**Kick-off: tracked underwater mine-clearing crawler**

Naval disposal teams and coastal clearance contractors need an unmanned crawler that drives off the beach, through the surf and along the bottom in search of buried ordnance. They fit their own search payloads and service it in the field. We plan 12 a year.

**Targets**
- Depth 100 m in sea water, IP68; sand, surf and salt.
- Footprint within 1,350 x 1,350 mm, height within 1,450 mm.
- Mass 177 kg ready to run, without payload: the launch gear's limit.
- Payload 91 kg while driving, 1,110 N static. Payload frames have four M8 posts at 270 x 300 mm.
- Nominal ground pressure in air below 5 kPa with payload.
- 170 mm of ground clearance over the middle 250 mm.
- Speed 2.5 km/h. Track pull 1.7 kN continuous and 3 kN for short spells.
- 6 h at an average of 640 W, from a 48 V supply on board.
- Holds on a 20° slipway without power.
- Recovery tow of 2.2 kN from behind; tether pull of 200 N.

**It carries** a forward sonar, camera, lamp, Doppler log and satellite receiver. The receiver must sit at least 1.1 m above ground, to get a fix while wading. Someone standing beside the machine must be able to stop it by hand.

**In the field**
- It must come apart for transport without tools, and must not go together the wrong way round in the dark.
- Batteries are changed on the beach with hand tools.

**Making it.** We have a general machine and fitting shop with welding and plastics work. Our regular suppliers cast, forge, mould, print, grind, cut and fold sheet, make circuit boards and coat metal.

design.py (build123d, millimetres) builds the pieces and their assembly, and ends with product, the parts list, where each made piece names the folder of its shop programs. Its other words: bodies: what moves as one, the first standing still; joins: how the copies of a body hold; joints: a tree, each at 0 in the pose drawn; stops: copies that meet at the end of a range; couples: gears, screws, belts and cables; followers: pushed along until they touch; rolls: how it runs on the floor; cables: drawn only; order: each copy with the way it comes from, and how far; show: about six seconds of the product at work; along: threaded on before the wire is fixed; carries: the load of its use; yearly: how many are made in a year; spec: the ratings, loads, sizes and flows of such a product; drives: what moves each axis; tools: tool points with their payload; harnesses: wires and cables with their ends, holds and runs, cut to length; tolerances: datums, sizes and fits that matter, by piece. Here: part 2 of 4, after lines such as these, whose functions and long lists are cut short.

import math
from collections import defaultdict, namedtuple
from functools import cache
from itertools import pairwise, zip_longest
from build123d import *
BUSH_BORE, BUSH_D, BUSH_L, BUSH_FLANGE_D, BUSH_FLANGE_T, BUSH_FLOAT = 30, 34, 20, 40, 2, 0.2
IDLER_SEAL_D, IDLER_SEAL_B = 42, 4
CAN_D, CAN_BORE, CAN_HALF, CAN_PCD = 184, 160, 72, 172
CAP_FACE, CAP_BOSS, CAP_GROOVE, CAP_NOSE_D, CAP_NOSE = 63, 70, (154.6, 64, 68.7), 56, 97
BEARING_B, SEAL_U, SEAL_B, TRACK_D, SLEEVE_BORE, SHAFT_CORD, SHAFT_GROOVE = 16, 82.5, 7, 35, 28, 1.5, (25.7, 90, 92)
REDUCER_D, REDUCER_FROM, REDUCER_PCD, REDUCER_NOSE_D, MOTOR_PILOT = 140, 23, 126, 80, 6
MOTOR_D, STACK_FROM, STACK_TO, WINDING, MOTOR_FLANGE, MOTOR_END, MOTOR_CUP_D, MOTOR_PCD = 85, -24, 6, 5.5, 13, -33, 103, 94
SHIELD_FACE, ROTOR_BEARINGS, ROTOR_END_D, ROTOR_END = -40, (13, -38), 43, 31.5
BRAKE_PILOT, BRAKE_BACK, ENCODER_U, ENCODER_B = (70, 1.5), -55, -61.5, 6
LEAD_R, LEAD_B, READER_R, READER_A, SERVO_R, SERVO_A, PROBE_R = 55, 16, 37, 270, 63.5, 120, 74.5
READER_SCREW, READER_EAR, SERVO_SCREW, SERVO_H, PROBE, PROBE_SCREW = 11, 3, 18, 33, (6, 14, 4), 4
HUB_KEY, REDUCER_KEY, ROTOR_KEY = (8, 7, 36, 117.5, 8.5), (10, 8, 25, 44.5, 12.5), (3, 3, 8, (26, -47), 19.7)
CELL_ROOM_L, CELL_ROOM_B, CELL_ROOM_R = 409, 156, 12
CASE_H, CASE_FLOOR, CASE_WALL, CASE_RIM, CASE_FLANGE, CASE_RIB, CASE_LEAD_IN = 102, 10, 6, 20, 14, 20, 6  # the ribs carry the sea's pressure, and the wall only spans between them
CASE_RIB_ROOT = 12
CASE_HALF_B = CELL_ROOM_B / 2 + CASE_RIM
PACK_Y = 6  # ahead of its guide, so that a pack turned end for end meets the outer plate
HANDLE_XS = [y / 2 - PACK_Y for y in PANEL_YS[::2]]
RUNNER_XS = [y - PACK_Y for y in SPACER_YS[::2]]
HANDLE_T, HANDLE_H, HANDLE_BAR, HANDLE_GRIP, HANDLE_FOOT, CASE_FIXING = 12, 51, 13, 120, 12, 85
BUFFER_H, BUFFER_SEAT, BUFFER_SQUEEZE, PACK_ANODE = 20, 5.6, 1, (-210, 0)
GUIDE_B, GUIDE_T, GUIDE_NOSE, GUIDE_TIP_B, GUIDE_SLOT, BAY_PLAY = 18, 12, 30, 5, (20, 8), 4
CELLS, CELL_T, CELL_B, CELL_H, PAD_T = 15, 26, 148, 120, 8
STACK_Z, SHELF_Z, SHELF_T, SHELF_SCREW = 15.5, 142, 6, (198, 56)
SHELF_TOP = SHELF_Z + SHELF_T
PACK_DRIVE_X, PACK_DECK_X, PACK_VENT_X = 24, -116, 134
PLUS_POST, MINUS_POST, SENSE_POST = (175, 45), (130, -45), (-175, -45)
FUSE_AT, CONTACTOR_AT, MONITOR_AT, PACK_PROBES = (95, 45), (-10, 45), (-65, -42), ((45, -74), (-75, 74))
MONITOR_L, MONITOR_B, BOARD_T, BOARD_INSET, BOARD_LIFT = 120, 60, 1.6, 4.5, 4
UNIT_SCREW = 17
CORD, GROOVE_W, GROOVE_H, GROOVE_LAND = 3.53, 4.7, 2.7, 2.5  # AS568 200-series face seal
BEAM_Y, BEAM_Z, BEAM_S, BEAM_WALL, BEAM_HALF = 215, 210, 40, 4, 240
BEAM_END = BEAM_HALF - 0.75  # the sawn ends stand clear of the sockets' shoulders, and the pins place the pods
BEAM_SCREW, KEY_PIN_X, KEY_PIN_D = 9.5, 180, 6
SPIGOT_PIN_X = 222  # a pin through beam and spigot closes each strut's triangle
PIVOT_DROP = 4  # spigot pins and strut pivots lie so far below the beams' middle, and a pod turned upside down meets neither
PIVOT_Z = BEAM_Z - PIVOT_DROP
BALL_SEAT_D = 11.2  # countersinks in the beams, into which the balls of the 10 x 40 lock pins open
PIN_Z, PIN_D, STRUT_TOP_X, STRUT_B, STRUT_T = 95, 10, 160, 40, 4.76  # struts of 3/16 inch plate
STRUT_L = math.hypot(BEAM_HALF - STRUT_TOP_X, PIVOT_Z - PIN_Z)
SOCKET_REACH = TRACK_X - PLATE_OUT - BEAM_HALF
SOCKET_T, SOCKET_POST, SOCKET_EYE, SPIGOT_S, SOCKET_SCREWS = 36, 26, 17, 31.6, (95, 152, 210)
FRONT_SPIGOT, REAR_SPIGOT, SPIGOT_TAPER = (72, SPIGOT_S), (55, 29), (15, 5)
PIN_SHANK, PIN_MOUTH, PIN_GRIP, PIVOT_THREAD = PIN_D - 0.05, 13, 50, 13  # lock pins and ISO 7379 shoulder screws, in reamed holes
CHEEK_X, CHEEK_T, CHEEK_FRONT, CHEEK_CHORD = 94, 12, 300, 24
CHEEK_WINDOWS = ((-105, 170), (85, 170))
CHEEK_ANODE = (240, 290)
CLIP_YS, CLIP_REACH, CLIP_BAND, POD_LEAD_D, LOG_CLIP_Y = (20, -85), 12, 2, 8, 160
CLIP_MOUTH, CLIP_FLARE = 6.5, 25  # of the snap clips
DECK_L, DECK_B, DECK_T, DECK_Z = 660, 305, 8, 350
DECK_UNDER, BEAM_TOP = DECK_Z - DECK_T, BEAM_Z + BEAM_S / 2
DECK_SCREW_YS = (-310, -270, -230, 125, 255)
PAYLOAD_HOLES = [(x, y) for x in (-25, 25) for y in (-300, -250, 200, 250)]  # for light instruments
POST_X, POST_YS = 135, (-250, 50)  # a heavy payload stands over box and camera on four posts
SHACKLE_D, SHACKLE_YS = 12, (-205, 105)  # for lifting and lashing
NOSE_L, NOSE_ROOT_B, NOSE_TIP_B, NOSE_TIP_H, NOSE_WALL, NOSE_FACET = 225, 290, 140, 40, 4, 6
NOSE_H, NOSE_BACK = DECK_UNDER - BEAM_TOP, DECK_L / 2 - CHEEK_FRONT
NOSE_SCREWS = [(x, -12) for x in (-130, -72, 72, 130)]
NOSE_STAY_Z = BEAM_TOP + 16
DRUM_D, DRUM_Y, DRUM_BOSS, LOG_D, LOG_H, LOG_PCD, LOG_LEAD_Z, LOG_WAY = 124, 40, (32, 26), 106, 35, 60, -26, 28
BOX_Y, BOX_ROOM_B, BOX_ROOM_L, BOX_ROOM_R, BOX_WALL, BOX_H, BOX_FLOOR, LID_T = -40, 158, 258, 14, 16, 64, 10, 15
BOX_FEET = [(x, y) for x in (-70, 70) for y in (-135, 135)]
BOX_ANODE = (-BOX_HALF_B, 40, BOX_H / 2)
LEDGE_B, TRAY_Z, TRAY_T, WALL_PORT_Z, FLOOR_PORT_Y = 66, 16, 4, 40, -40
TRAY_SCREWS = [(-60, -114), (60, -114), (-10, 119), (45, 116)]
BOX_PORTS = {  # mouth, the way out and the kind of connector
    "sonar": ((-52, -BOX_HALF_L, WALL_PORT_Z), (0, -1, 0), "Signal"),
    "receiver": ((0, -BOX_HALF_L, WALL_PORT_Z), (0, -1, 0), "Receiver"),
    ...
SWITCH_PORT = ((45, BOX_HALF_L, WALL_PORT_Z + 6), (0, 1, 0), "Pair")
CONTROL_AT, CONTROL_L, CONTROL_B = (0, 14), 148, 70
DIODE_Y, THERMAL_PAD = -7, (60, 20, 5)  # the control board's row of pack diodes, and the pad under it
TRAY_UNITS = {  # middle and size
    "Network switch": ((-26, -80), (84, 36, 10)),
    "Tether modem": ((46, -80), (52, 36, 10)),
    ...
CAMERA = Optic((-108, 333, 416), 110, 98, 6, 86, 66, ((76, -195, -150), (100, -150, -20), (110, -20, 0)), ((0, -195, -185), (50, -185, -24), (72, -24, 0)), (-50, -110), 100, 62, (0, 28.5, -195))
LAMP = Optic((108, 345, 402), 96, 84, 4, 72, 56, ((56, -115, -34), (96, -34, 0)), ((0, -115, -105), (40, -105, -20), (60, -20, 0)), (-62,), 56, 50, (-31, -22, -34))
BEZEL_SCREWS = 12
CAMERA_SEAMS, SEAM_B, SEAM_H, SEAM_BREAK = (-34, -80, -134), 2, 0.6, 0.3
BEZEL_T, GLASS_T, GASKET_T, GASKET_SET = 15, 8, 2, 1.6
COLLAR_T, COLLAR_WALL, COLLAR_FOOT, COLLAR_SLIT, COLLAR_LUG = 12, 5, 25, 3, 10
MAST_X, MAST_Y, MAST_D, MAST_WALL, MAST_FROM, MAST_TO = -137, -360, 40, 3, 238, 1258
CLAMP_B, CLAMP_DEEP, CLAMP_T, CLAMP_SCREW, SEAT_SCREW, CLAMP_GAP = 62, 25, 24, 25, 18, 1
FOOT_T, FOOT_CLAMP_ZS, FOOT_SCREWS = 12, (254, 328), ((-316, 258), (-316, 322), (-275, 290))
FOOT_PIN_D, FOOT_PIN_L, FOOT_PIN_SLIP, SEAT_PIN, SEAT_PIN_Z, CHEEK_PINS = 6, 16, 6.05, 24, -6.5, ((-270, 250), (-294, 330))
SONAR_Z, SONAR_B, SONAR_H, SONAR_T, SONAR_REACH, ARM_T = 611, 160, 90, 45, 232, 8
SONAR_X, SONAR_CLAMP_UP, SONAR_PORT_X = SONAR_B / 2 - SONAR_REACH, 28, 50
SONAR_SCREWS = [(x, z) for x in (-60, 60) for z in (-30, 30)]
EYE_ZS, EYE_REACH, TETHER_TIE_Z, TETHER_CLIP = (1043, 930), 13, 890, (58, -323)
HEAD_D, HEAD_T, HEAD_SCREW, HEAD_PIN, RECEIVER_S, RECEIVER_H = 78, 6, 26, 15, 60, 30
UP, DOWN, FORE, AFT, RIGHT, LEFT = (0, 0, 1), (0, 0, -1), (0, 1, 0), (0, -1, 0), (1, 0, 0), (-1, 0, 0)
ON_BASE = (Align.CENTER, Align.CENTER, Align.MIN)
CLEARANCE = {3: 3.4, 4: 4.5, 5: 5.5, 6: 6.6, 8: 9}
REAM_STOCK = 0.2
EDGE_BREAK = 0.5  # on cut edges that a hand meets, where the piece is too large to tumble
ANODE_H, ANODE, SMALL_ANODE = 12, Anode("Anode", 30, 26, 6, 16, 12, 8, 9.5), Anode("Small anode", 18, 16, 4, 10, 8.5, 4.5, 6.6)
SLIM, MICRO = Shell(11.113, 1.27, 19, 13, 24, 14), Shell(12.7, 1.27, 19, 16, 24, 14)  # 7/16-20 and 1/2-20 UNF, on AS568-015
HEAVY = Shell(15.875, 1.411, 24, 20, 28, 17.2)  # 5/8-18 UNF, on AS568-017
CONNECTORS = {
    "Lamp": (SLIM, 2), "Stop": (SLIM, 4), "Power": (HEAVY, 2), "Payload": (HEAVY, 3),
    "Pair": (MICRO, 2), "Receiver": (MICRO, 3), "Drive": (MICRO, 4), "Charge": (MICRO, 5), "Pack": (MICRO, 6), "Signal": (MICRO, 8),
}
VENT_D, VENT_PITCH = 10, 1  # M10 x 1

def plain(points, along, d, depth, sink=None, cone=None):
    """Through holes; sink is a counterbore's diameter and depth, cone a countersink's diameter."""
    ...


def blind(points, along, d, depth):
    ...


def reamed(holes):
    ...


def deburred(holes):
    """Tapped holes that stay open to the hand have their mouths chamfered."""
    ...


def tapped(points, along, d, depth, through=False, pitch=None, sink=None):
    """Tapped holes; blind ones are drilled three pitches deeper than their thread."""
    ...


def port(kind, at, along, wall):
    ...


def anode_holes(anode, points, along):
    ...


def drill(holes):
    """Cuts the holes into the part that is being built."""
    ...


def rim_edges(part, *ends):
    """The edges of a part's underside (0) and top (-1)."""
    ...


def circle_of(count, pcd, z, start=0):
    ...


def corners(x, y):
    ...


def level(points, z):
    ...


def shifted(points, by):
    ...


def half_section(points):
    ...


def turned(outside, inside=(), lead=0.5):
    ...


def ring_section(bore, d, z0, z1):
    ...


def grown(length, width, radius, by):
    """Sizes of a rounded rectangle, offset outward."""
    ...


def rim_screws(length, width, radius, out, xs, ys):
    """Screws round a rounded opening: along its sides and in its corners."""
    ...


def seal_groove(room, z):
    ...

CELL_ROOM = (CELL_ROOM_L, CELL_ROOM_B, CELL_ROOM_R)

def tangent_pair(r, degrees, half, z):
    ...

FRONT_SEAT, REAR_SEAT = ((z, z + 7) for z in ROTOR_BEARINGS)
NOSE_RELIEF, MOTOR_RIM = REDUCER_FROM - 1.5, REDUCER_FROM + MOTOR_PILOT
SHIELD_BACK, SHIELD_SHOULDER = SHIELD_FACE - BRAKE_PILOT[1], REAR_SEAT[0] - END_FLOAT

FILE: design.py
MOTOR_SHIELD = (
    ((BRAKE_PILOT[0] - 0.05, SHIELD_BACK, SHIELD_FACE), (MOTOR_CUP_D, SHIELD_FACE, MOTOR_END), (MOTOR_D, MOTOR_END, MOTOR_END + 2)),
    ((54, SHIELD_BACK, SHIELD_SHOULDER), (58.02, SHIELD_SHOULDER, MOTOR_END + 2)),
)
MOTOR_SHIELD_HOLES = plain(circle_of(4, MOTOR_PCD, SHIELD_FACE, 45), UP, CLEARANCE[4], MOTOR_END - SHIELD_FACE)


@cache
def make_motor_shield():
    with BuildPart() as shield:
        revolve(turned(*MOTOR_SHIELD), Axis.Z)
        drill(MOTOR_SHIELD_HOLES)
    return shield.part


ROTOR_SHAFT = (
    (
        (ROTOR_END_D - 0.04, ENCODER_U, REAR_SEAT[0] - 1),  # encoder ring and brake hub
        (45.01, REAR_SEAT[0] - 1, REAR_SEAT[1]),
        (49, REAR_SEAT[1], STACK_FROM - 3),
        (50.96, STACK_FROM - 3, STACK_TO + 2),  # rotor
        (55, STACK_TO + 2, STACK_TO + 5),
        (49, STACK_TO + 5, FRONT_SEAT[0]),
        (45.01, *FRONT_SEAT),
        (ROTOR_END_D - 0.1, FRONT_SEAT[1], ROTOR_END),  # freer in the reducer's eccentric than the pilot is, so that it passes torque only
    ),
    ((36, ENCODER_U, ROTOR_END),),
)


@cache
def make_rotor_shaft():
    width, _, length, middles, floor = ROTOR_KEY
    with BuildPart() as shaft:
        revolve(turned(*ROTOR_SHAFT), Axis.Z)
        with BuildSketch(*[Plane((floor, 0, middle), x_dir=UP, z_dir=RIGHT) for middle in middles]):
            SlotOverall(length, width)
        extrude(amount=width, mode=Mode.SUBTRACT)
    return shaft.part


@cache
def make_stator():
    with BuildPart() as stator:
        revolve(ring_section(63, MOTOR_D, STACK_FROM, STACK_TO), Axis.Z)
        with PolarLocations(36, 18):
            with Locations((0, 0, STACK_FROM - WINDING)):
                Box(6, 10, STACK_TO - STACK_FROM + 2 * WINDING, align=ON_BASE)
        with Locations((-LEAD_R - 3, 0, STACK_FROM - WINDING)):  # the sleeve of the phase leads
            Box(20, LEAD_B, WINDING - 0.5, align=(Align.MIN, Align.CENTER, Align.MIN))
    return stator.part


@cache
def make_rotor():
    with BuildPart() as rotor:
        revolve(ring_section(51, 61.8, STACK_FROM - 2, STACK_TO + 2), Axis.Z)
        with PolarLocations(31, 20):
            Box(5, 0.5, MOTOR_D, mode=Mode.SUBTRACT)
    return rotor.part


@cache
def make_reducer_ring():
    with BuildPart() as ring:  # closed: its 60 pins and two discs of 59 lobes are not drawn
        nose = NOSE_RELIEF + 0.2
        revolve(turned(((REDUCER_NOSE_D, nose, REDUCER_FROM), (REDUCER_D, REDUCER_FROM, CAP_FACE)), ((61, nose, 48), (112, 48, CAP_FACE))), Axis.Z)
        with Locations(*circle_of(6, REDUCER_PCD, CAP_FACE, 30)):
            Hole(CLEARANCE[6] / 2)
    return ring.part


@cache
def make_reducer_carrier():
    with BuildPart() as carrier:
        revolve(turned(((50, ROTOR_END + 0.5, 48.5), (111, 48.5, 61), (39.6, 61, CAP_FACE - 0.3)), ((35.04, ROTOR_END + 0.5, CAP_FACE - 0.3),)), Axis.Z)
        Box(20.8, REDUCER_KEY[0], CAP_FACE, align=(Align.MIN, Align.CENTER, Align.MIN), mode=Mode.SUBTRACT)
    return carrier.part


def rotor_hub(outside, inside):
    """A ring that is keyed to the rotor shaft."""
    width, height, *_, floor = ROTOR_KEY
    with BuildPart() as hub:
        revolve(turned(outside, inside), Axis.Z)
        Box(floor + height + 0.2, width, 2 * CAN_HALF, align=(Align.MIN, Align.CENTER, Align.CENTER), mode=Mode.SUBTRACT)
    return hub.part


@cache
def make_reducer_eccentric():
    return rotor_hub(((49, FRONT_SEAT[1], 22), (60, 22, 48)), ((ROTOR_END_D, FRONT_SEAT[1], ROTOR_END - 0.5), (51, ROTOR_END - 0.5, 48)))


BRAKE_HOLES = tapped(tangent_pair(READER_R, READER_A, READER_SCREW, BRAKE_BACK), UP, 3, 6.5)


@cache
def make_brake_body():
    with BuildPart() as body:  # closed: coil, springs and friction disc are not drawn
        revolve(turned(((MOTOR_CUP_D, BRAKE_BACK, SHIELD_FACE),), ((53, BRAKE_BACK, SHIELD_BACK - 0.5), (BRAKE_PILOT[0], SHIELD_BACK - 0.5, SHIELD_FACE))), Axis.Z)
        drill(BRAKE_HOLES + plain(circle_of(4, MOTOR_PCD, BRAKE_BACK, 45), UP, CLEARANCE[4], SHIELD_FACE - BRAKE_BACK))
    return body.part


@cache
def make_brake_hub():
    ends = ENCODER_U + ENCODER_B, REAR_SEAT[0] - 1
    return rotor_hub(((52, *ends),), ((ROTOR_END_D, *ends),))


def plain_ring(bore, d, z0, z1):
    with BuildPart() as ring:
        revolve(turned(((d, z0, z1),), ((bore, z0, z1),)), Axis.Z)
    return ring.part


def bearing_ring(bore, d, width, ball, inner):
    """The row of balls is one bead on the inner ring, in the outer ring's raceway"""
    with BuildPart() as ring:
        add(plain_ring(bore, d, 0, width))
        with Locations((0, 0, width / 2)):
            if inner:
                Torus(d / 2, ball / 2)
            else:
                Torus(bore / 2 - 0.05, ball / 2 + 0.1, mode=Mode.SUBTRACT)
    return ring.part


@cache
def make_shaft_bearing_inner():
    return bearing_ring(30, 40, BEARING_B, 9.5, inner=True)


@cache
def make_shaft_bearing_outer():
    return bearing_ring(40.1, 62, BEARING_B, 9.5, inner=False)


@cache
def make_rotor_bearing_inner():
    return bearing_ring(45, 49.4, 7, 3.5, inner=True)


@cache
def make_rotor_bearing_outer():
    return bearing_ring(49.5, 58, 7, 3.5, inner=False)


@cache
def make_encoder_ring():
    return plain_ring(ROTOR_END_D, 60, ENCODER_U, ENCODER_U + ENCODER_B)


@cache
def make_encoder_reader():
    with BuildPart() as reader:
        Box(13, 30, READER_EAR, align=ON_BASE)
        Box(13, 15, BRAKE_BACK - ENCODER_U, align=ON_BASE)
        with Locations((0, -READER_SCREW), (0, READER_SCREW)):
            Hole(CLEARANCE[3] / 2)
    return reader.part


@cache
def make_servo_drive():
    with BuildPart() as servo:
        Box(22, 44, 4, align=ON_BASE)
        Box(22, 29, SERVO_H, align=ON_BASE)
        with Locations((0, -SERVO_SCREW), (0, SERVO_SCREW)):
            Hole(CLEARANCE[3] / 2)
    return servo.part


@cache
def make_leak_probe():
    with BuildPart() as probe:
        Box(*PROBE, align=ON_BASE)
        with Locations((0, -PROBE_SCREW)):
            Hole(CLEARANCE[3] / 2)
    return probe.part


@cache
def make_shaft_seal():
    with BuildPart() as seal:  # its open side faces the sea; two stand in a row, packed with grease
        revolve(half_section([(18.3, 0), (23, 0), (23.6, 0.7), (23.6, SEAL_B), (21.3, SEAL_B), (21.3, 2), (19.4, 2), (19.7, 6.5), (18.8, 6.5), (17.3, 5.2), (17.3, 4.6), (18.3, 2)]), Axis.Z)
    return seal.part


@cache
def make_cap_o_ring():
    with BuildPart() as ring:
        Torus((CAP_GROOVE[0] + CORD) / 2, CORD / 2)
    return ring.part


@cache
def make_idler_bush():
    with BuildPart() as bush:
        foot = BUSH_FLANGE_T - BUSH_L
        revolve(turned(((BUSH_D + 0.08, foot, 0), (BUSH_FLANGE_D, 0, BUSH_FLANGE_T)), ((BUSH_BORE, foot, BUSH_FLANGE_T),), 0.4), Axis.Z)
    return bush.part


@cache
def make_idler_seal():
    lip, rim, top = TRACK_D / 2 - 0.2, IDLER_SEAL_D / 2 + 0.1, IDLER_SEAL_B
    with BuildPart() as seal:  # its lip faces the sand; the hub is packed full of grease between the two
        revolve(half_section([(lip + 0.8, 0), (rim - 0.5, 0), (rim, 0.6), (rim, top), (rim - 1.2, top), (rim - 1.2, 1.2), (lip + 1.5, 1.2), (lip + 0.8, 3.2), (lip, 2.8), (lip, 2.4)]), Axis.Z)
    return seal.part


def round_ended_key(width, height, length):
    with BuildPart() as key:
        with BuildSketch():
            SlotOverall(length, width)
        extrude(amount=height)
    return key.part


@cache
def make_hub_key():
    return round_ended_key(*HUB_KEY[:3])


@cache
def make_rotor_key():
    return round_ended_key(*ROTOR_KEY[:3])


@cache
def make_reducer_key():
    width, height, length = REDUCER_KEY[:3]
    with BuildPart() as key:
        Box(length, width, height, align=ON_BASE)
    return key.part


# Battery

CASE_SCREWS = rim_screws(*CELL_ROOM, 15.2, (-124, -43, 43, 124), (-36, 36))
HANDLE_SCREWS, BUFFERS = ([(x, s * CASE_FIXING) for x in xs for s in (-1, 1)] for xs in (HANDLE_XS, RUNNER_XS))
PACK_ANODE_HOLE = anode_holes(ANODE, level([PACK_ANODE], 0), UP)
BATTERY_CASE_HOLES = tapped(level(CASE_SCREWS, CASE_H), DOWN, 5, CASE_FLANGE, through=True) + tapped(level(HANDLE_SCREWS + BUFFERS, 0), UP, 5, 15) + PACK_ANODE_HOLE
PACK_PORT_HOLES = (
    port("Power", (PACK_DRIVE_X, 0, 0), UP, CASE_FLOOR)
    + port("Pack", (PACK_DECK_X, 0, 0), UP, CASE_FLOOR)
    + tapped([(PACK_VENT_X, 0, 0)], UP, VENT_D, CASE_FLOOR, True, VENT_PITCH)
)
BATTERY_LID_HOLES = plain(level(CASE_SCREWS, CASE_H), DOWN, CLEARANCE[5], CASE_FLANGE) + PACK_ANODE_HOLE


def rib_corners(wall, out):
    """The corners of the ribs that lie so far outside the cells' room."""
    half_l, half_b = CELL_ROOM_L / 2, CELL_ROOM_B / 2
    on_sides = [v for v in wall.vertices() if math.isclose(abs(v.Y), half_b + out) and abs(v.X) < half_l - 2 * CELL_ROOM_R]
    return on_sides + [v for v in wall.vertices() if math.isclose(abs(v.X), half_l + out) and abs(v.Y) < CASE_RIB]


def battery_half(finished):
    """The outside of case and lid: a wall, its ribs and the flange. Both long sides have a slot for the guide, so a pack serves either pod."""
    with BuildPart() as half:
        with BuildSketch() as wall:
            RectangleRounded(*grown(*CELL_ROOM, CASE_WALL))
            for xs, rib in ((RUNNER_XS + HANDLE_XS, CASE_RIB), ([-PACK_Y], CASE_RIB + GUIDE_SLOT[0])):
                with Locations(*[(x, 0) for x in xs]):
                    Rectangle(rib, 2 * CASE_HALF_B)
            Rectangle(CELL_ROOM_L + 2 * CASE_RIM, CASE_RIB)
            fillet(rib_corners(wall, CASE_WALL), CASE_RIB_ROOT)
            chamfer(rib_corners(wall, CASE_RIM), EDGE_BREAK)
        extrude(amount=CASE_H)
        with BuildSketch(Plane.XY.offset(CASE_H)):
            RectangleRounded(*grown(*CELL_ROOM, CASE_RIM))
        extrude(amount=-CASE_FLANGE)
        if finished:
            chamfer(rim_edges(half, 0, -1), EDGE_BREAK)
            with Locations((-PACK_Y, -CASE_HALF_B), (-PACK_Y, CASE_HALF_B)):
                Box(GUIDE_SLOT[0], 2 * GUIDE_SLOT[1], CASE_H, align=ON_BASE, mode=Mode.SUBTRACT)
    return half.part


@cache
def make_battery_case(holes=BATTERY_CASE_HOLES, finished=True):
    with BuildPart() as case:
        add(battery_half(finished))
        with BuildSketch(Plane.XY.offset(CASE_FLOOR)):
            RectangleRounded(*CELL_ROOM)
        extrude(amount=CASE_H, mode=Mode.SUBTRACT)
        extrude(seal_groove(CELL_ROOM, CASE_H), -GROOVE_H, mode=Mode.SUBTRACT)
        drill(holes)
    return case.part


@cache
def make_battery_lid(holes=BATTERY_LID_HOLES + PACK_PORT_HOLES, finished=True):
    with BuildPart() as lid:
        add(battery_half(finished))
        if finished:
            with BuildSketch(Plane.YZ):  # the ribs' leading ends are chamfered
                with Locations((-CASE_HALF_B, 0), (CASE_HALF_B, 0)):
                    RegularPolygon(CASE_LEAD_IN, 4)
            extrude(amount=CELL_ROOM_L / 2, both=True, mode=Mode.SUBTRACT)
        with BuildSketch(Plane.XY.offset(2 * CASE_H - SHELF_TOP)):
            RectangleRounded(*CELL_ROOM)
        extrude(amount=CASE_H, mode=Mode.SUBTRACT)
        with BuildSketch(Plane.XY.offset(CASE_FLOOR)) as room:
            RectangleRounded(*CELL_ROOM)
            with Locations((-CELL_ROOM_L / 2 - 12, 0), (CELL_ROOM_L / 2 + 12, 0)):  # two ledges clamp shelf and cells
                Circle(28, mode=Mode.SUBTRACT)
            fillet([v for v in room.vertices() if 1 < abs(v.Y) < 40], CELL_ROOM_R)
        extrude(amount=CASE_H, mode=Mode.SUBTRACT)
        drill(holes)
    return lid.part


BATTERY_HANDLE_HOLES = plain([(s * CASE_FIXING, HANDLE_FOOT, 0) for s in (-1, 1)], AFT, CLEARANCE[5], HANDLE_FOOT)


@cache
def make_battery_handle(holes=BATTERY_HANDLE_HOLES):
    """It stands in the gap between two side panels."""
    with BuildPart() as handle:
        with BuildSketch() as outline:
            RectangleRounded(HANDLE_GRIP + 2 * HANDLE_BAR, 2 * HANDLE_H, 22)
            RectangleRounded(2 * CASE_FIXING + 18, 2 * HANDLE_FOOT, 3)
            fillet([v for v in outline.vertices() if abs(v.X) < CASE_FIXING and abs(v.Y) < HANDLE_FOOT + 1], 4)
            RectangleRounded(HANDLE_GRIP, 2 * (HANDLE_H - HANDLE_BAR), 22 - HANDLE_BAR, mode=Mode.SUBTRACT)
            Rectangle(4 * CASE_FIXING, HANDLE_H, align=(Align.CENTER, Align.MAX), mode=Mode.SUBTRACT)
        extrude(amount=HANDLE_T / 2, both=True)
        drill(holes)
    return handle.part


@cache
def make_buffer():
    with BuildPart() as buffer:  # its moulded-in washer is not drawn
        Cone(12.5, 10.5, BUFFER_H, align=ON_BASE)
        fillet(buffer.edges().group_by(Axis.Z)[-1], 1.9)
        drill(plain([(0, 0, BUFFER_H)], DOWN, 5.3, BUFFER_H, (11, BUFFER_H - BUFFER_SEAT)))
    return buffer.part


def lid_seal(room):
    with BuildPart() as seal:
        with BuildSketch(mode=Mode.PRIVATE) as line:
            RectangleRounded(*grown(*room, GROOVE_LAND + CORD / 2))
        path = line.sketch.face().outer_wire()
        with BuildSketch(Plane(path @ 0, z_dir=path % 0)):
            Circle(CORD / 2)
        sweep(path=path)
    return seal.part


@cache
def make_battery_o_ring():
    return lid_seal(CELL_ROOM)


@cache
def make_cell_pad():
    with BuildPart() as pad:
        with BuildSketch():
            RectangleRounded(*grown(*CELL_ROOM, -0.5))
        extrude(amount=PAD_T)
    return pad.part


STACK_HOLES = tapped(level(corners(*SHELF_SCREW), SHELF_Z), DOWN, 5, 12)
STACK_POSTS = (PLUS_POST, MINUS_POST, SENSE_POST)


@cache
def make_cell_stack():
    with BuildPart() as stack:
        with BuildSketch(Plane.XY.offset(STACK_Z)):  # end plates
            RectangleRounded(*grown(*CELL_ROOM, -0.3))
            Rectangle(CELLS * CELL_T, CELL_ROOM_B, mode=Mode.SUBTRACT)
        extrude(amount=SHELF_Z - STACK_Z)
        with BuildSketch(Plane.XY.offset(STACK_Z)):  # cells and their separators
            Rectangle(CELLS * CELL_T, CELL_B - 4)
            with GridLocations(CELL_T, 1, CELLS, 1):
                Rectangle(CELL_T - 1, CELL_B)
        extrude(amount=CELL_H)
        with Locations(*[((k + 1 - CELLS / 2) * CELL_T, PLUS_POST[1] * (-1) ** k, STACK_Z + CELL_H) for k in range(CELLS - 1)]):
            Box(2 * CELL_T - 8, 20, 4, align=ON_BASE)  # welded links
        with Locations(*level(STACK_POSTS, STACK_Z + CELL_H)):
            Cylinder(6, SHELF_TOP + 14 - STACK_Z - CELL_H, align=ON_BASE)
        drill(STACK_HOLES)
    return stack.part


MONITOR_HOLES = corners(MONITOR_L / 2 - BOARD_INSET, MONITOR_B / 2 - BOARD_INSET)
SHELF_UNIT_SCREWS = [(x, y + s * UNIT_SCREW) for x, y in (FUSE_AT, CONTACTOR_AT) for s in (-1, 1)]
PACK_PROBE_SCREWS = shifted(PACK_PROBES, (PROBE_SCREW, 0))
BATTERY_SHELF_HOLES = plain(level(corners(*SHELF_SCREW), SHELF_T), DOWN, CLEARANCE[5], SHELF_T) + tapped(
    level(SHELF_UNIT_SCREWS + PACK_PROBE_SCREWS + shifted(MONITOR_HOLES, MONITOR_AT), SHELF_T), DOWN, 3, SHELF_T, through=True
)


@cache
def make_battery_shelf(holes=BATTERY_SHELF_HOLES):
    with BuildPart() as shelf:
        with BuildSketch():
            RectangleRounded(*grown(*CELL_ROOM, -0.5))
            with Locations(*STACK_POSTS):
                Circle(7, mode=Mode.SUBTRACT)
        extrude(amount=SHELF_T)
        drill(holes)
    return shelf.part


def shelf_unit(length, height):
    with BuildPart() as unit:
        Box(length, 26, height, align=ON_BASE)
        fillet(unit.edges().filter_by(Axis.Z), 3)
        Box(16, 2 * UNIT_SCREW + 9, 4, align=ON_BASE)
        with Locations((0, -UNIT_SCREW), (0, UNIT_SCREW)):
            Hole(CLEARANCE[3] / 2)
    return unit.part


FUSE_L, CONTACTOR_L = 56, 50


@cache
def make_pack_fuse():
    return shelf_unit(FUSE_L, 20)


@cache
def make_contactor():
    return shelf_unit(CONTACTOR_L, 34)


def bare_board(length, width, holes):
    with BuildPart() as board:
        Box(length, width, BOARD_T, align=ON_BASE)
        with Locations(*holes):
            Hole(1.6)
    return board.part


@cache
def make_monitor_board():
    return bare_board(MONITOR_L, MONITOR_B, MONITOR_HOLES)


# Bridge

BRIDGE_SOCKET_HOLES = tapped([(0, z, 0) for z in SOCKET_SCREWS], RIGHT, 8, 15)


def socket_holes(width):
    """The foot's threads, and the pins' holes through eye and spigot, countersunk on both sides."""
    holes = BRIDGE_SOCKET_HOLES
    for x, z, across in ((SOCKET_REACH, PIN_Z, SOCKET_T), (SOCKET_REACH + BEAM_HALF - SPIGOT_PIN_X, PIVOT_Z, width)):
        holes += plain([(x, z, -across / 2)], UP, PIN_D - REAM_STOCK, 2, cone=PIN_MOUTH) + reamed(plain([(x, z, across / 2)], DOWN, PIN_D, across, cone=PIN_MOUTH))
    return holes


def spigot_tapers(length, width):
    """The two wedges that come off a spigot's tip, about its middle line."""
    tip, (run, drop) = SOCKET_REACH + length, SPIGOT_TAPER
    with BuildSketch() as wedges:
        Polygon((tip - run, width / 2), (tip, width / 2 - drop), (tip, width / 2), align=None)
        mirror(about=Plane.XZ)
    return wedges.sketch


def bridge_socket(length, width, finished=True):
    """X inward from the pod's plate, Y the height above ground: a spigot for the beam and an eye for the struts."""
    low, under = PIN_Z - SOCKET_EYE, BEAM_Z - SPIGOT_S / 2
    with BuildPart() as socket:
        with BuildSketch() as outline:
            for reach, z, height in ((SOCKET_POST, low, under - low), (SOCKET_REACH, low, 2 * SOCKET_EYE), (SOCKET_REACH + length, under, SPIGOT_S)):
                with Locations((0, z)):
                    Rectangle(reach, height, align=Align.MIN)
            with Locations((SOCKET_REACH, PIN_Z)):
                Circle(SOCKET_EYE)
            fillet(outline.vertices().group_by(Axis.X)[1], 24)
            with Locations((0, BEAM_Z)):
                add(spigot_tapers(length, SPIGOT_S), mode=Mode.SUBTRACT)
        extrude(amount=SOCKET_T / 2, both=True)
        with Locations(*[(SOCKET_REACH + length, BEAM_Z, s * width) for s in (-1, 1)]):
            Box(2 * length, BEAM_S, width, mode=Mode.SUBTRACT)
        if finished:
            extrude(Plane.XZ.offset(-BEAM_Z) * spigot_tapers(length, width), BEAM_S / 2, both=True, mode=Mode.SUBTRACT)
            drill(socket_holes(width))
    return socket.part


@cache
def make_bridge_socket():
    return bridge_socket(*FRONT_SPIGOT)


@cache
def make_rear_socket():
    return bridge_socket(*REAR_SPIGOT)


BEAM_SCREWS = corners(CHEEK_X, BEAM_SCREW)
CROSS_BEAM_HOLES = (  # the screws clamp the top wall; their heads and the key pass through the bottom one
    plain(level(BEAM_SCREWS, BEAM_S / 2), DOWN, CLEARANCE[6], BEAM_WALL)
    + plain(level(BEAM_SCREWS, -BEAM_S / 2), UP, 11, BEAM_WALL)
    + reamed(plain([(s * STRUT_TOP_X, BEAM_S / 2, -PIVOT_DROP) for s in (-1, 1)], AFT, PIN_D, BEAM_S))
    + plain([(s * SPIGOT_PIN_X, -BEAM_S / 2, -PIVOT_DROP) for s in (-1, 1)], FORE, PIN_D - REAM_STOCK, BEAM_WALL, cone=BALL_SEAT_D)
    + reamed(plain([(s * SPIGOT_PIN_X, BEAM_S / 2, -PIVOT_DROP) for s in (-1, 1)], AFT, PIN_D, BEAM_S, cone=BALL_SEAT_D))
)
KEY_PINS = [(s * KEY_PIN_X, 0, BEAM_S / 2) for s in (-1, 1)]
REAR_BEAM_HOLES = CROSS_BEAM_HOLES + plain(KEY_PINS, DOWN, KEY_PIN_D, BEAM_S) + plain([(0, BEAM_S / 2, 0)], AFT, 10.5, BEAM_S)


def cross_beam(holes):
    with BuildPart() as beam:
        with BuildSketch(Plane.YZ):
            Rectangle(BEAM_S, BEAM_S)
            Rectangle(BEAM_S - 2 * BEAM_WALL, BEAM_S - 2 * BEAM_WALL, mode=Mode.SUBTRACT)
        extrude(amount=BEAM_END, both=True)
        drill(holes)
    return beam.part


@cache
def make_cross_beam():
    return cross_beam(CROSS_BEAM_HOLES)


@cache
def make_rear_beam():
    return cross_beam(REAR_BEAM_HOLES)


@cache
def make_key_pin():
    with BuildPart() as pin:  # ISO 8752
        revolve(turned(((KEY_PIN_D, -BEAM_S, 0),)), Axis.Z)
        Hole(KEY_PIN_D / 2 - 1.2)
        Box(KEY_PIN_D, 0.7, 2 * BEAM_S, align=(Align.MIN, Align.CENTER, Align.CENTER), mode=Mode.SUBTRACT)
    return pin.part


TOW_SHANK = 55


@cache
def make_tow_eye():
    with BuildPart() as bolt:  # DIN 580 M10, with a long shank
        revolve(turned(((10, -TOW_SHANK, 0), (25, 0, 8))), Axis.Z)
        with Locations((0, 0, 23)):
            Torus(17.5, 5, rotation=(90, 0, 0))
    return bolt.part


STRUT_HOLES = reamed(plain([(x, 0, STRUT_T / 2) for x in (0, STRUT_L)], DOWN, PIN_D, STRUT_T, cone=PIN_D + 1))


@cache
def make_strut(holes=STRUT_HOLES):
    with BuildPart() as strut:
        with BuildSketch():
            with Locations((STRUT_L / 2, 0)):
                RectangleRounded(STRUT_L + 32, STRUT_B, 6)
                Circle(8, mode=Mode.SUBTRACT)
        extrude(amount=STRUT_T / 2, both=True)
        drill(holes)
    return strut.part

CHEEK_HOLES = (
    tapped([(y + aside, BEAM_TOP, 0) for y, aside in corners(BEAM_Y, BEAM_SCREW)], FORE, 6, 14)
    + tapped([(CHEEK_FRONT, NOSE_STAY_Z, 0)], LEFT, 6, 13)
    + tapped([(y, DECK_UNDER, 0) for y in DECK_SCREW_YS], AFT, 5, 12)
    + tapped([(y + CLIP_REACH, BEAM_TOP, 0) for y in CLIP_YS], FORE, 4, 10)
    + tapped(level(FOOT_SCREWS, CHEEK_T / 2), DOWN, 8, CHEEK_T, through=True)
    + reamed(plain(level(CHEEK_PINS, CHEEK_T / 2), DOWN, FOOT_PIN_SLIP, CHEEK_T))
    + tapped(level([CHEEK_ANODE], CHEEK_T / 2), DOWN, 6, CHEEK_T, through=True)
)


@cache
def make_cheek(holes=CHEEK_HOLES, finished=True):
    height = DECK_UNDER - BEAM_TOP
    with BuildPart() as cheek:
        with BuildSketch():
            with Locations((-DECK_L / 2, BEAM_TOP)):
                RectangleRounded(DECK_L / 2 + CHEEK_FRONT, height, 3, align=Align.MIN)
            for y, length in CHEEK_WINDOWS:
                with Locations((y, BEAM_TOP + height / 2)):
                    RectangleRounded(length, height - 2 * CHEEK_CHORD, 15, mode=Mode.SUBTRACT)
        extrude(amount=CHEEK_T / 2, both=True)
        if finished:
            chamfer(rim_edges(cheek, 0, -1), EDGE_BREAK)
        drill(holes)
    return cheek.part


DECK_SCREWS = [(s * CHEEK_X, y) for s in (-1, 1) for y in DECK_SCREW_YS]
DECK_NOSE_SCREWS, DECK_BOX_SCREWS = shifted(NOSE_SCREWS, (0, DECK_L / 2)), shifted(BOX_FEET, (0, BOX_Y))


def collar_feet(optic):
    """Across the collar's foot, clear of the cheek below."""
    return [math.copysign(CHEEK_X + 6, optic.at[0]) - optic.at[0] + s * (COLLAR_FOOT - 7) for s in (-1, 1)]


def collar_screws(optic):
    return [(optic.at[0] + x, optic.at[1] + z) for z in optic.clamps for x in collar_feet(optic)]


DECK_HOLES = (
    plain(level(DECK_SCREWS + DECK_NOSE_SCREWS + DECK_BOX_SCREWS + collar_screws(CAMERA) + collar_screws(LAMP), DECK_T), DOWN, CLEARANCE[5], DECK_T)
    + deburred(tapped(level(PAYLOAD_HOLES, DECK_T), DOWN, 6, DECK_T, through=True))
    + deburred(tapped([(s * POST_X, y, DECK_T) for s in (-1, 1) for y in POST_YS], DOWN, 8, DECK_T, through=True))
    + tapped(level(shifted([(0, LOG_CLIP_Y), TETHER_CLIP], (CLIP_REACH, 0)), DECK_T), DOWN, 4, DECK_T, through=True)
)


@cache
def make_deck(holes=DECK_HOLES, finished=True):
    with BuildPart() as deck:
        with BuildSketch() as outline:
            Rectangle(DECK_B, DECK_L)
            fillet(outline.vertices().group_by(Axis.Y)[0], 30)
            fillet(outline.vertices().group_by(Axis.Y)[-1], 10)
            with Locations((0, BOX_Y + FLOOR_PORT_Y)):
                RectangleRounded(164, 40, 12, mode=Mode.SUBTRACT)
            with Locations(Vector(BOX_PORTS["log"][0]) + (0, BOX_Y)):
                Circle(19, mode=Mode.SUBTRACT)
            with Locations(*[(s * POST_X, y) for s in (-1, 1) for y in SHACKLE_YS]):
                Circle(SHACKLE_D / 2, mode=Mode.SUBTRACT)
        extrude(amount=DECK_T)
        if finished:
            chamfer(rim_edges(deck, 0, -1), EDGE_BREAK)
        drill(holes)
    return deck.part


def nose_body(wall):
    """The wedge, or with a wall the room under it."""
    stations = ((-NOSE_BACK + wall, NOSE_ROOT_B, -3 * wall), (0, NOSE_ROOT_B, -3 * wall), (NOSE_L - wall, NOSE_TIP_B, NOSE_TIP_H - NOSE_H - wall))
    with BuildPart() as body:
        for y, width, top in stations:
            with BuildSketch(Plane.XZ.offset(-y)):
                with Locations((0, top)):
                    Rectangle(width - 2 * wall, NOSE_H + top, align=(Align.CENTER, Align.MAX))
        loft(ruled=True)
    return body.part


NOSE_STAYS = [(s * CHEEK_X, NOSE_WALL - NOSE_BACK, NOSE_STAY_Z - DECK_UNDER) for s in (-1, 1)]
LOG_TOP = -6
LOG_SCREWS = [(x, y + DRUM_Y) for x, y, _ in circle_of(3, LOG_PCD, 0, 90)]


@cache
def make_nose():
    with BuildPart() as nose:
        add(nose_body(0))
        fillet([e for e in nose.edges() if e.center().Y > 1 and e.center().Z > 1 - NOSE_H], 2)
        slope = Vector(0, NOSE_L, NOSE_TIP_H - NOSE_H)
        for side in (-1, 1):  # from a crease at each corner of the tip, the top falls away in a facet
            with BuildSketch(Plane.XZ):
                Polygon((side * NOSE_TIP_B / 2, 0), *[(side * NOSE_ROOT_B / 2, t * side * NOSE_FACET) for t in (-1, 1)], align=None)
            extrude(amount=slope.length, dir=slope.normalized(), mode=Mode.SUBTRACT)
        add(nose_body(NOSE_WALL), mode=Mode.SUBTRACT)
        with Locations((0, DRUM_Y, LOG_TOP - LOG_H - 6)):  # the drum over the Doppler log
            Cylinder(DRUM_D / 2, LOG_H + 6 - LOG_TOP + DECK_T, align=ON_BASE)
            Cylinder(DRUM_D / 2 - NOSE_WALL, LOG_H + 6, align=ON_BASE, mode=Mode.SUBTRACT)
        with BuildSketch(Plane((0, DRUM_Y, DECK_T))):
            RegularPolygon(DRUM_BOSS[0] / 2, 6, major_radius=False)
        extrude(amount=DRUM_BOSS[1])
        with Locations((0, 0.3)):
            Box(NOSE_ROOT_B, 2 * NOSE_BACK, 2 * DECK_T, align=(Align.CENTER, Align.MAX, Align.MIN), mode=Mode.SUBTRACT)
        with BuildSketch(Plane.XZ):  # the way for the log's lead and its plug
            with Locations((0, LOG_LEAD_Z - 24)):
                SlotCenterToCenter(40, LOG_WAY, rotation=90)
        extrude(amount=NOSE_BACK, mode=Mode.SUBTRACT)
        with Locations(*NOSE_SCREWS):
            Cylinder(3, 4 * NOSE_WALL, align=(Align.CENTER, Align.CENTER, Align.MAX), mode=Mode.SUBTRACT)
        drill(plain(level(LOG_SCREWS, DECK_T), DOWN, CLEARANCE[4], DECK_T - LOG_TOP, (8, 4)))
        drill(plain(NOSE_STAYS, AFT, 7, NOSE_WALL))
    return nose.part


LOG_HOLES = tapped(circle_of(3, LOG_PCD, 0, 90), DOWN, 4, 10)


@cache
def make_doppler_log():
    with BuildPart() as log:
        Cylinder(LOG_D / 2, LOG_H, align=(Align.CENTER, Align.CENTER, Align.MAX))
        with Locations(*circle_of(4, 60, -LOG_H, 45)):
            Cylinder(18, 6)
        drill(LOG_HOLES)
    return log.part


@cache
def make_lock_pin(grip):
    with BuildPart() as pin:
        revolve(turned(((PIN_SHANK, -grip - 9.6, 0), (14, 0, 2.5), (22, 2.5, 17.5), (8, 17.5, 21.5)), lead=1), Axis.Z)
        with Locations(*circle_of(2, 8.2, -grip - 1.9)):
            Sphere(1.9)
    return pin.part


@cache
def make_shoulder_screw():
    with BuildPart() as screw:
        revolve(turned(((8, -PIN_GRIP - PIVOT_THREAD, -PIN_GRIP), (PIN_SHANK, -PIN_GRIP, 0), (16, 0, 7)), lead=0.3), Axis.Z)
        with BuildSketch(screw.faces().sort_by(Axis.Z)[-1]):
            RegularPolygon(2.5, 6, major_radius=False)
        extrude(amount=-4.2, mode=Mode.SUBTRACT)
    return screw.part


@cache
def make_cable_clip():
    """Its tab lies on z = 0, and the cable runs along X."""
    with BuildPart() as clip:
        with BuildSketch(Plane.YZ):
            Rectangle(CLIP_REACH + 6, CLIP_BAND, align=Align.MIN)
            with Locations((0, CLIP_BAND + POD_LEAD_D / 2)):
                Circle(POD_LEAD_D / 2 + CLIP_BAND)
                Circle(POD_LEAD_D / 2, mode=Mode.SUBTRACT)
        extrude(amount=5, both=True)
        with Locations((0, CLIP_REACH)):
            Hole(CLEARANCE[4] / 2)
    return clip.part


@cache
def make_snap_clip():
    """Open away from its tab: a lead that stays on its pod is pressed in and pulled out by hand."""
    throat = CLIP_BAND + (POD_LEAD_D + math.sqrt(POD_LEAD_D**2 - CLIP_MOUTH**2)) / 2
    lip = CLIP_MOUTH / 2 + POD_LEAD_D * math.tan(math.radians(CLIP_FLARE))
    with BuildPart() as clip:
        add(make_cable_clip())
        with BuildSketch(Plane.YZ):
            Polygon((-CLIP_MOUTH / 2, throat), (CLIP_MOUTH / 2, throat), (lip, throat + POD_LEAD_D), (-lip, throat + POD_LEAD_D), align=None)
        extrude(amount=POD_LEAD_D, both=True, mode=Mode.SUBTRACT)
    return clip.part


@cache
def make_anode(anode):
    with BuildPart() as zinc:
        Cone(anode.d / 2, anode.top / 2, ANODE_H, align=ON_BASE)
        drill(plain([(0, 0, ANODE_H)], DOWN, CLEARANCE[anode.screw], ANODE_H, (anode.head, ANODE_H - anode.seat)))
    return zinc.part


# Deck box

BOX_ROOM = (BOX_ROOM_B, BOX_ROOM_L, BOX_ROOM_R)
LID_SCREWS = rim_screws(*BOX_ROOM, 11.6, (-26, 26), (-85, -28, 28, 85))
BOX_PORT_HOLES = tuple(
    port(kind, at, tuple(-v for v in out), BOX_WALL if out != DOWN else BOX_FLOOR if at[1] == FLOOR_PORT_Y else TRAY_Z)[0] for at, out, kind in (*BOX_PORTS.values(), SWITCH_PORT)
)
DECK_BOX_HOLES = (
    tapped(level(LID_SCREWS, BOX_H), DOWN, 4, 9)
    + tapped(level(TRAY_SCREWS, TRAY_Z), DOWN, 4, 8)
    + tapped(level(BOX_FEET, 0), UP, 5, 12)
    + anode_holes(ANODE, [BOX_ANODE], RIGHT)
    + BOX_PORT_HOLES
)


@cache
def make_deck_box(holes=DECK_BOX_HOLES):
    with BuildPart() as box:
        with BuildSketch():
            RectangleRounded(*grown(*BOX_ROOM, BOX_WALL))
        extrude(amount=BOX_H)
        for z, ledge in ((TRAY_Z, 0), (BOX_FLOOR, LEDGE_B)):
            with BuildSketch(Plane.XY.offset(z)):
                RectangleRounded(BOX_ROOM_B, BOX_ROOM_L - 2 * ledge, BOX_ROOM_R)
            extrude(amount=BOX_H, mode=Mode.SUBTRACT)
        extrude(seal_groove(BOX_ROOM, BOX_H), -GROOVE_H, mode=Mode.SUBTRACT)
        drill(holes)
    return box.part


LID_SINK = 4.5
BOX_LID_HOLES = plain(level(LID_SCREWS, LID_T), DOWN, CLEARANCE[4], LID_T) + tapped([(0, 0, LID_T)], DOWN, VENT_D, LID_T, True, VENT_PITCH)


@cache
def make_box_lid(holes=BOX_LID_HOLES, finished=True):
    with BuildPart() as lid:
        with BuildSketch():
            RectangleRounded(*grown(*BOX_ROOM, BOX_WALL))
        extrude(amount=LID_T)
        if finished:
            chamfer(rim_edges(lid, -1), EDGE_BREAK)
        drill(holes)
    return lid.part


@cache
def make_box_o_ring():
    return lid_seal(BOX_ROOM)


UNIT_EAR = 4.5


def unit_holes(name):
    width, length, _ = TRAY_UNITS[name][1]
    return corners(width / 2 - 4, length / 2 - 4)[::2]


CONTROL_HOLES = corners(CONTROL_L / 2 - BOARD_INSET, CONTROL_B / 2 - BOARD_INSET) + [(0, s * (CONTROL_B / 2 - BOARD_INSET)) for s in (-1, 1)]
TRAY_UNIT_SCREWS = [p for name, (at, _) in TRAY_UNITS.items() for p in shifted(unit_holes(name), at)]
BOARD_TRAY_HOLES = tapped(level(TRAY_UNIT_SCREWS + shifted(CONTROL_HOLES, CONTROL_AT), TRAY_T), DOWN, 3, TRAY_T, through=True)


@cache
def make_board_tray(holes=BOARD_TRAY_HOLES):
    with BuildPart() as tray:
        with BuildSketch():
            RectangleRounded(*grown(*BOX_ROOM, -1))
            with Locations(*[at for at, out, _ in BOX_PORTS.values() if out == DOWN]):
                Circle(9, mode=Mode.SUBTRACT)
            with Locations((0, FLOOR_PORT_Y)):  # over the leak probe
                RectangleRounded(12, 30, 4, mode=Mode.SUBTRACT)
            with Locations(*TRAY_SCREWS):
                Circle(CLEARANCE[4] / 2, mode=Mode.SUBTRACT)
        extrude(amount=TRAY_T)
        drill(holes)
    return tray.part


@cache
def make_control_board():
    return bare_board(CONTROL_L, CONTROL_B, CONTROL_HOLES)


@cache
def make_thermal_pad():
    """Squeezed between control board and tray, it takes the pack diodes' heat to the box and insulates their copper."""
    with BuildPart() as pad:
        Box(*THERMAL_PAD, align=ON_BASE)
    return pad.part


def tray_unit(name):
    with BuildPart() as unit:
        Box(*TRAY_UNITS[name][1], align=ON_BASE)
        chamfer(unit.edges().group_by(Axis.Z)[-1], 1)
        with Locations(*level(unit_holes(name), UNIT_EAR)):
            Box(9, 9, 30, align=ON_BASE, mode=Mode.SUBTRACT)
            Hole(CLEARANCE[3] / 2)
    return unit.part


@cache
def make_network_switch():
    return tray_unit("Network switch")


@cache
def make_tether_modem():
    return tray_unit("Tether modem")


@cache
def make_computer():
    return tray_unit("Computer")


@cache
def make_converter():
    return tray_unit("Converter")


@cache
def make_inertial_unit():
    return tray_unit("Inertial unit")


PORT_THREAD, SLEEVE_FROM, INSERT_FACE, PLUG_END = 14, 10, 22, 56
PORT_CORD, PORT_GROOVE_B, PORT_GROOVE_H = 1.78, 2.2, 1.35  # AS568 face seal


def port_groove(shell=MICRO):
    return ring_section(shell.o_ring, shell.o_ring + 2 * PORT_GROOVE_B, 0, PORT_GROOVE_H)


@cache
def make_port_o_ring(shell):
    with BuildPart() as ring:
        with Locations((0, 0, PORT_GROOVE_H / 2)):
            Torus((shell.o_ring + PORT_CORD) / 2, PORT_CORD / 2)
    return ring.part


def contact_ring(kind):
    """The contacts' places and radius. One place of the ring stays blank, and keys the plug."""
    shell, count = CONNECTORS[kind]
    return circle_of(count + 1, shell.body / 2 - 4 + count, INSERT_FACE)[1:], 2 if shell == HEAVY else 1


@cache
def make_bulkhead(kind):
    shell, (places, r) = CONNECTORS[kind][0], contact_ring(kind)
    with BuildPart() as bulkhead:
        revolve(turned(((shell.d, -PORT_THREAD, 0), (shell.body, 0, INSERT_FACE))), Axis.Z)
        with BuildSketch():
            RegularPolygon(shell.flats / 2, 6, major_radius=False)
        extrude(amount=8)
        revolve(port_groove(shell), Axis.Z, mode=Mode.SUBTRACT)
        with Locations(*places):
            Cylinder(r, 16, mode=Mode.SUBTRACT)
    return bulkhead.part


@cache
def make_plug(kind):
    """An overmoulded plug in its ribbed locking sleeve."""
    shell, (places, r) = CONNECTORS[kind][0], contact_ring(kind)
    bore, rim = shell.body / 2, shell.sleeve / 2
    with BuildPart() as plug:
        sleeve = [(bore, SLEEVE_FROM), (rim - 0.5, SLEEVE_FROM), (rim, SLEEVE_FROM + 1), (rim, 36), (rim - 3, 40)]
        revolve(half_section([*sleeve, (rim - 4.5, 40), (rim - 6.5, PLUG_END), (0, PLUG_END), (0, INSERT_FACE), (bore, INSERT_FACE)]), Axis.Z)
        with Locations(*circle_of(8, shell.sleeve, INSERT_FACE, 22.5)):
            Box(2, 3, 18, mode=Mode.SUBTRACT)
        with Locations(*places):
            Cylinder(r - 0.03, 14)
    return plug.part


@cache
def make_moulded_penetrator(kind):
    """A lead that stays on its housing, in a boot that is moulded over cable and stem"""
    shell = CONNECTORS[kind][0]
    with BuildPart() as penetrator:
        revolve(turned(((shell.d, -PORT_THREAD, 0), (shell.body, 0, INSERT_FACE))), Axis.Z)
        with Locations((0, 0, INSERT_FACE)):
            Cone(shell.body / 2 - 0.5, shell.body / 2 - 2.5, PLUG_END - INSERT_FACE, align=ON_BASE)
        with BuildSketch():
            RegularPolygon(shell.flats / 2, 6, major_radius=False)
        extrude(amount=8)
        revolve(port_groove(shell), Axis.Z, mode=Mode.SUBTRACT)
    return penetrator.part


@cache
def make_main_switch():
    with BuildPart() as switch:
        revolve(turned(((MICRO.d, -PORT_THREAD, 0), (14, 0, 10), (22, 10, 24))), Axis.Z)
        with BuildSketch():
            RegularPolygon(MICRO.flats / 2, 6, major_radius=False)
        extrude(amount=7)
        revolve(port_groove(), Axis.Z, mode=Mode.SUBTRACT)
    return switch.part


@cache
def make_test_plug():
    with BuildPart() as plug:
        revolve(turned(((VENT_D, -7, 0), (20, 0, 4))), Axis.Z)
        with BuildSketch():
            RegularPolygon(2.5, 6, major_radius=False)
        extrude(amount=4, mode=Mode.SUBTRACT)
        revolve(port_groove(), Axis.Z, mode=Mode.SUBTRACT)
    return plug.part


# Camera and lamp

PENETRATOR_L, OPTIC_LEAD_D = 20, 5


def module_seat(optic):
    return optic.inside[-1][1]


def optic_holes(optic):
    (_, rear, floor) = optic.inside[0]
    return (
        tapped(circle_of(BEZEL_SCREWS, optic.pcd, 0, 90), DOWN, 4, 9)
        + tapped(circle_of(2, optic.module_pcd, module_seat(optic)), DOWN, 3, 8)
        + tapped([(0, 0, rear)], UP, VENT_D, floor - rear, True, VENT_PITCH)
        + anode_holes(SMALL_ANODE, [optic.anode], UP)
    )


def optic_housing(optic):
    with BuildPart() as housing:
        revolve(turned(optic.outside, optic.inside), Axis.Z)
        drill(optic_holes(optic))
    return housing.part


def bezel_steps(optic):
    recess = GLASS_T + 2 * GASKET_SET
    return ((optic.d, 0, BEZEL_T),), ((optic.glass + 1, 0, recess), (optic.aperture, recess, BEZEL_T)), 1


def bezel_holes(optic):
    return plain(circle_of(BEZEL_SCREWS, optic.pcd, BEZEL_T, 90), DOWN, CLEARANCE[4], BEZEL_T, (8, LID_SINK))


def bezel(optic):
    with BuildPart() as ring:
        revolve(turned(*bezel_steps(optic)), Axis.Z)
        drill(bezel_holes(optic))
    return ring.part


def gasket(optic):
    with BuildPart() as ring:
        Cylinder(optic.glass / 2, GASKET_T, align=ON_BASE)
        Hole(optic.inside[-1][0] / 2 + 1)
    return ring.part


def window(optic):
    with BuildPart() as glass:
        Cylinder(optic.glass / 2, GLASS_T, align=ON_BASE)
    return glass.part


def module_base(optic):
    with BuildPart() as base:
        Cylinder(optic.inside[-1][0] / 2 - 1, 4, align=ON_BASE)
        with Locations(*circle_of(2, optic.module_pcd, 0)):
            Hole(CLEARANCE[3] / 2)
    return base.part


def collar_screw_x(optic):
    return -math.copysign(optic.clamp_d / 2 + COLLAR_WALL + 7, optic.at[0])


def collar_holes(optic):
    x = collar_screw_x(optic)
    return (
        tapped([(foot, DECK_Z - optic.at[2], 0) for foot in collar_feet(optic)], FORE, 5, 10)
        + plain([(x, COLLAR_LUG, 0)], AFT, CLEARANCE[4], COLLAR_LUG - COLLAR_SLIT / 2)
        + tapped([(x, -COLLAR_SLIT / 2, 0)], AFT, 4, COLLAR_LUG - COLLAR_SLIT / 2, through=True)
    )


def collar(optic, holes):
    """A slit ring on a foot, X to the right and Y up; its lugs point to the middle of the deck."""
    x = collar_screw_x(optic)
    with BuildPart() as ring:
        with BuildSketch() as outline:
            Circle(optic.clamp_d / 2 + COLLAR_WALL)
            with Locations((sum(collar_feet(optic)) / 2, DECK_Z - optic.at[2])):
                Rectangle(2 * COLLAR_FOOT, optic.at[2] - DECK_Z, align=(Align.CENTER, Align.MIN))
            with Locations((x - math.copysign(6, x), 0)):
                Rectangle(22, 2 * COLLAR_LUG)
            fillet([v for v in outline.vertices() if abs(v.Y) > 1], 2.5)
            Circle(optic.clamp_d / 2 + 0.02, mode=Mode.SUBTRACT)
            with Locations((x, 0)):
                Rectangle(40, COLLAR_SLIT, mode=Mode.SUBTRACT)
        extrude(amount=COLLAR_T / 2, both=True)
        drill(holes)
    return ring.part


@cache
def make_camera_housing():
    barrel = CAMERA.clamp_d / 2
    flank = [(barrel - SEAM_H, 0), (barrel - SEAM_BREAK, 0), (barrel + SEAM_BREAK, 2 * SEAM_BREAK)]
    with BuildPart() as housing:
        add(optic_housing(CAMERA))
        for z in CAMERA_SEAMS:
            groove = [(r, z - flare) for r, flare in flank] + [(r, z + SEAM_B + flare) for r, flare in flank[::-1]]
            revolve(half_section(groove), Axis.Z, mode=Mode.SUBTRACT)
    return housing.part


@cache
def make_lamp_housing():
    return optic_housing(LAMP)


@cache
def make_camera_bezel():
    return bezel(CAMERA)


@cache
def make_lamp_bezel():
    return bezel(LAMP)


@cache
def make_camera_gasket():
    return gasket(CAMERA)


@cache
def make_lamp_gasket():
    return gasket(LAMP)


@cache
def make_camera_window():
    return window(CAMERA)


@cache
def make_lamp_window():
    return window(LAMP)


@cache
def make_camera_collar(holes=collar_holes(CAMERA)):
    return collar(CAMERA, holes)


@cache
def make_lamp_collar(holes=collar_holes(LAMP)):
    return collar(LAMP, holes)


CAMERA_BACK = 70


@cache
def make_camera_module():
    with BuildPart() as camera:
        add(module_base(CAMERA))
        revolve(turned(((46, -CAMERA_BACK, 0), (44, 0, 12), (34, 12, -module_seat(CAMERA) - 2))), Axis.Z)
        with Locations((0, 0, -module_seat(CAMERA))):
            Cylinder(12, 10, mode=Mode.SUBTRACT)
    return camera.part


@cache
def make_led_module():
    with BuildPart() as module:
        add(module_base(LAMP))
        with Locations(*circle_of(3, 30, 4, 90)):
            Cone(5, 8, 13, align=ON_BASE)
    return module.part


@cache
def make_penetrator():
    with BuildPart() as gland:
        revolve(turned(((VENT_D, -10, 0), (14, 0, PENETRATOR_L))), Axis.Z)
        with BuildSketch():
            RegularPolygon(9.5, 6, major_radius=False)
        extrude(amount=12)
        revolve(port_groove(), Axis.Z, mode=Mode.SUBTRACT)
        Hole(OPTIC_LEAD_D / 2)
    return gland.part


# Mast

MAST_HOLES = (
    plain([(MAST_D / 2, 0, z) for z in EYE_ZS], LEFT, 6.2, MAST_D)
    + plain([(0, MAST_D / 2, MAST_TO - HEAD_PIN)], AFT, CLEARANCE[5], 4)
)


@cache
def make_mast():
    with BuildPart() as mast:  # open below, so that it floods and drains
        revolve(ring_section(MAST_D - 2 * MAST_WALL, MAST_D, MAST_FROM, MAST_TO), Axis.Z)
        drill(MAST_HOLES)
    return mast.part


CLAMP_CAP_HOLES = plain([(s * CLAMP_SCREW, CLAMP_DEEP, 0) for s in (-1, 1)], AFT, CLEARANCE[5], CLAMP_DEEP - CLAMP_GAP / 2)
CLAMP_SEAT_HOLES = (
    tapped([(s * CLAMP_SCREW, CLAMP_GAP / 2, 0) for s in (-1, 1)], FORE, 5, 11)
    + tapped([(s * SEAT_SCREW, CLAMP_DEEP, 0) for s in (-1, 1)], AFT, 5, 9.5)
    + reamed(blind([(s * SEAT_PIN, CLAMP_DEEP, SEAT_PIN_Z) for s in (-1, 1)], AFT, FOOT_PIN_SLIP, FOOT_PIN_L / 2 + 1))
)


def clamp_half(holes):
    with BuildPart() as half:
        with BuildSketch() as outline:
            with Locations((0, CLAMP_GAP / 2)):
                Rectangle(CLAMP_B, CLAMP_DEEP - CLAMP_GAP / 2, align=(Align.CENTER, Align.MIN))
            fillet(outline.vertices().group_by(Axis.Y)[-1], 1.5)
            Circle(MAST_D / 2, mode=Mode.SUBTRACT)
        extrude(amount=CLAMP_T / 2, both=True)
        drill(holes)
    return half.part


@cache
def make_clamp_seat(holes=CLAMP_SEAT_HOLES):
    return clamp_half(holes)


@cache
def make_clamp_cap(holes=CLAMP_CAP_HOLES):
    return clamp_half(holes)


FOOT_CLAMP_SCREWS = [(MAST_Y + s * SEAT_SCREW, z) for z in FOOT_CLAMP_ZS for s in (-1, 1)]
FOOT_SEAT_PINS = [(MAST_Y + s * SEAT_PIN, z + SEAT_PIN_Z) for z in FOOT_CLAMP_ZS for s in (-1, 1)]
MAST_FOOT_HOLES = (
    plain(level(FOOT_CLAMP_SCREWS, FOOT_T / 2), DOWN, CLEARANCE[5], FOOT_T)
    + plain(level(FOOT_SCREWS, FOOT_T / 2), DOWN, CLEARANCE[8], FOOT_T)
    + reamed(plain(level([*FOOT_SEAT_PINS, *CHEEK_PINS], FOOT_T / 2), DOWN, FOOT_PIN_D, FOOT_T))
)


@cache
def make_mast_foot(holes=MAST_FOOT_HOLES):
    with BuildPart() as foot:
        with BuildSketch():
            with Locations((MAST_Y - CLAMP_B / 2 - 3, MAST_FROM)):
                RectangleRounded(136, DECK_UNDER - 2 - MAST_FROM, 8, align=Align.MIN)
        extrude(amount=FOOT_T / 2, both=True)
        drill(holes)
    return foot.part


@cache
def make_dowel_pin():
    with BuildPart() as pin:  # m6
        revolve(turned(((FOOT_PIN_D + 0.012, 0, FOOT_PIN_L),), lead=0.6), Axis.Z)
    return pin.part


ARM_CLAMP_SCREWS = [(s * SEAT_SCREW, SONAR_CLAMP_UP) for s in (-1, 1)]
SONAR_BRACKET_HOLES = plain(level(ARM_CLAMP_SCREWS + shifted(SONAR_SCREWS, (SONAR_X, 0)), ARM_T), DOWN, CLEARANCE[5], ARM_T)


@cache
def make_sonar_bracket(holes=SONAR_BRACKET_HOLES):
    top, neck, near = SONAR_H / 2, 2 * SONAR_CLAMP_UP - SONAR_H / 2, CLAMP_B / 2 + 2
    with BuildPart() as bracket:
        with BuildSketch() as outline:
            Polygon((-SONAR_REACH, -top), (SONAR_B - SONAR_REACH + 12, -top), (-near - 8, neck), (near, neck), (near, top), (-SONAR_REACH, top), align=None)
            fillet(outline.vertices(), 4)
        extrude(amount=ARM_T)
        drill(holes)
    return bracket.part


SONAR_HOLES = tapped(level(SONAR_SCREWS, 0), DOWN, 5, 10)


@cache
def make_sonar():
    with BuildPart() as sonar:
        with BuildSketch():
            RectangleRounded(SONAR_B, SONAR_H, 4)
        extrude(amount=-SONAR_T)
        with BuildSketch(Plane.XY.offset(-SONAR_T)):  # the acoustic face
            RectangleRounded(SONAR_B - 20, SONAR_H - 30, 8)
        extrude(amount=-3)
        with Locations(Plane((SONAR_PORT_X, -SONAR_H / 2, -SONAR_T / 2), z_dir=AFT).location):  # the boot of its lead
            Cone(12, 7, 30, align=ON_BASE)
        drill(SONAR_HOLES)
    return sonar.part


MAST_CAP = ((MAST_D - 2 * MAST_WALL - 0.3, -2 * HEAD_PIN, 0), (HEAD_D, 0, HEAD_T))
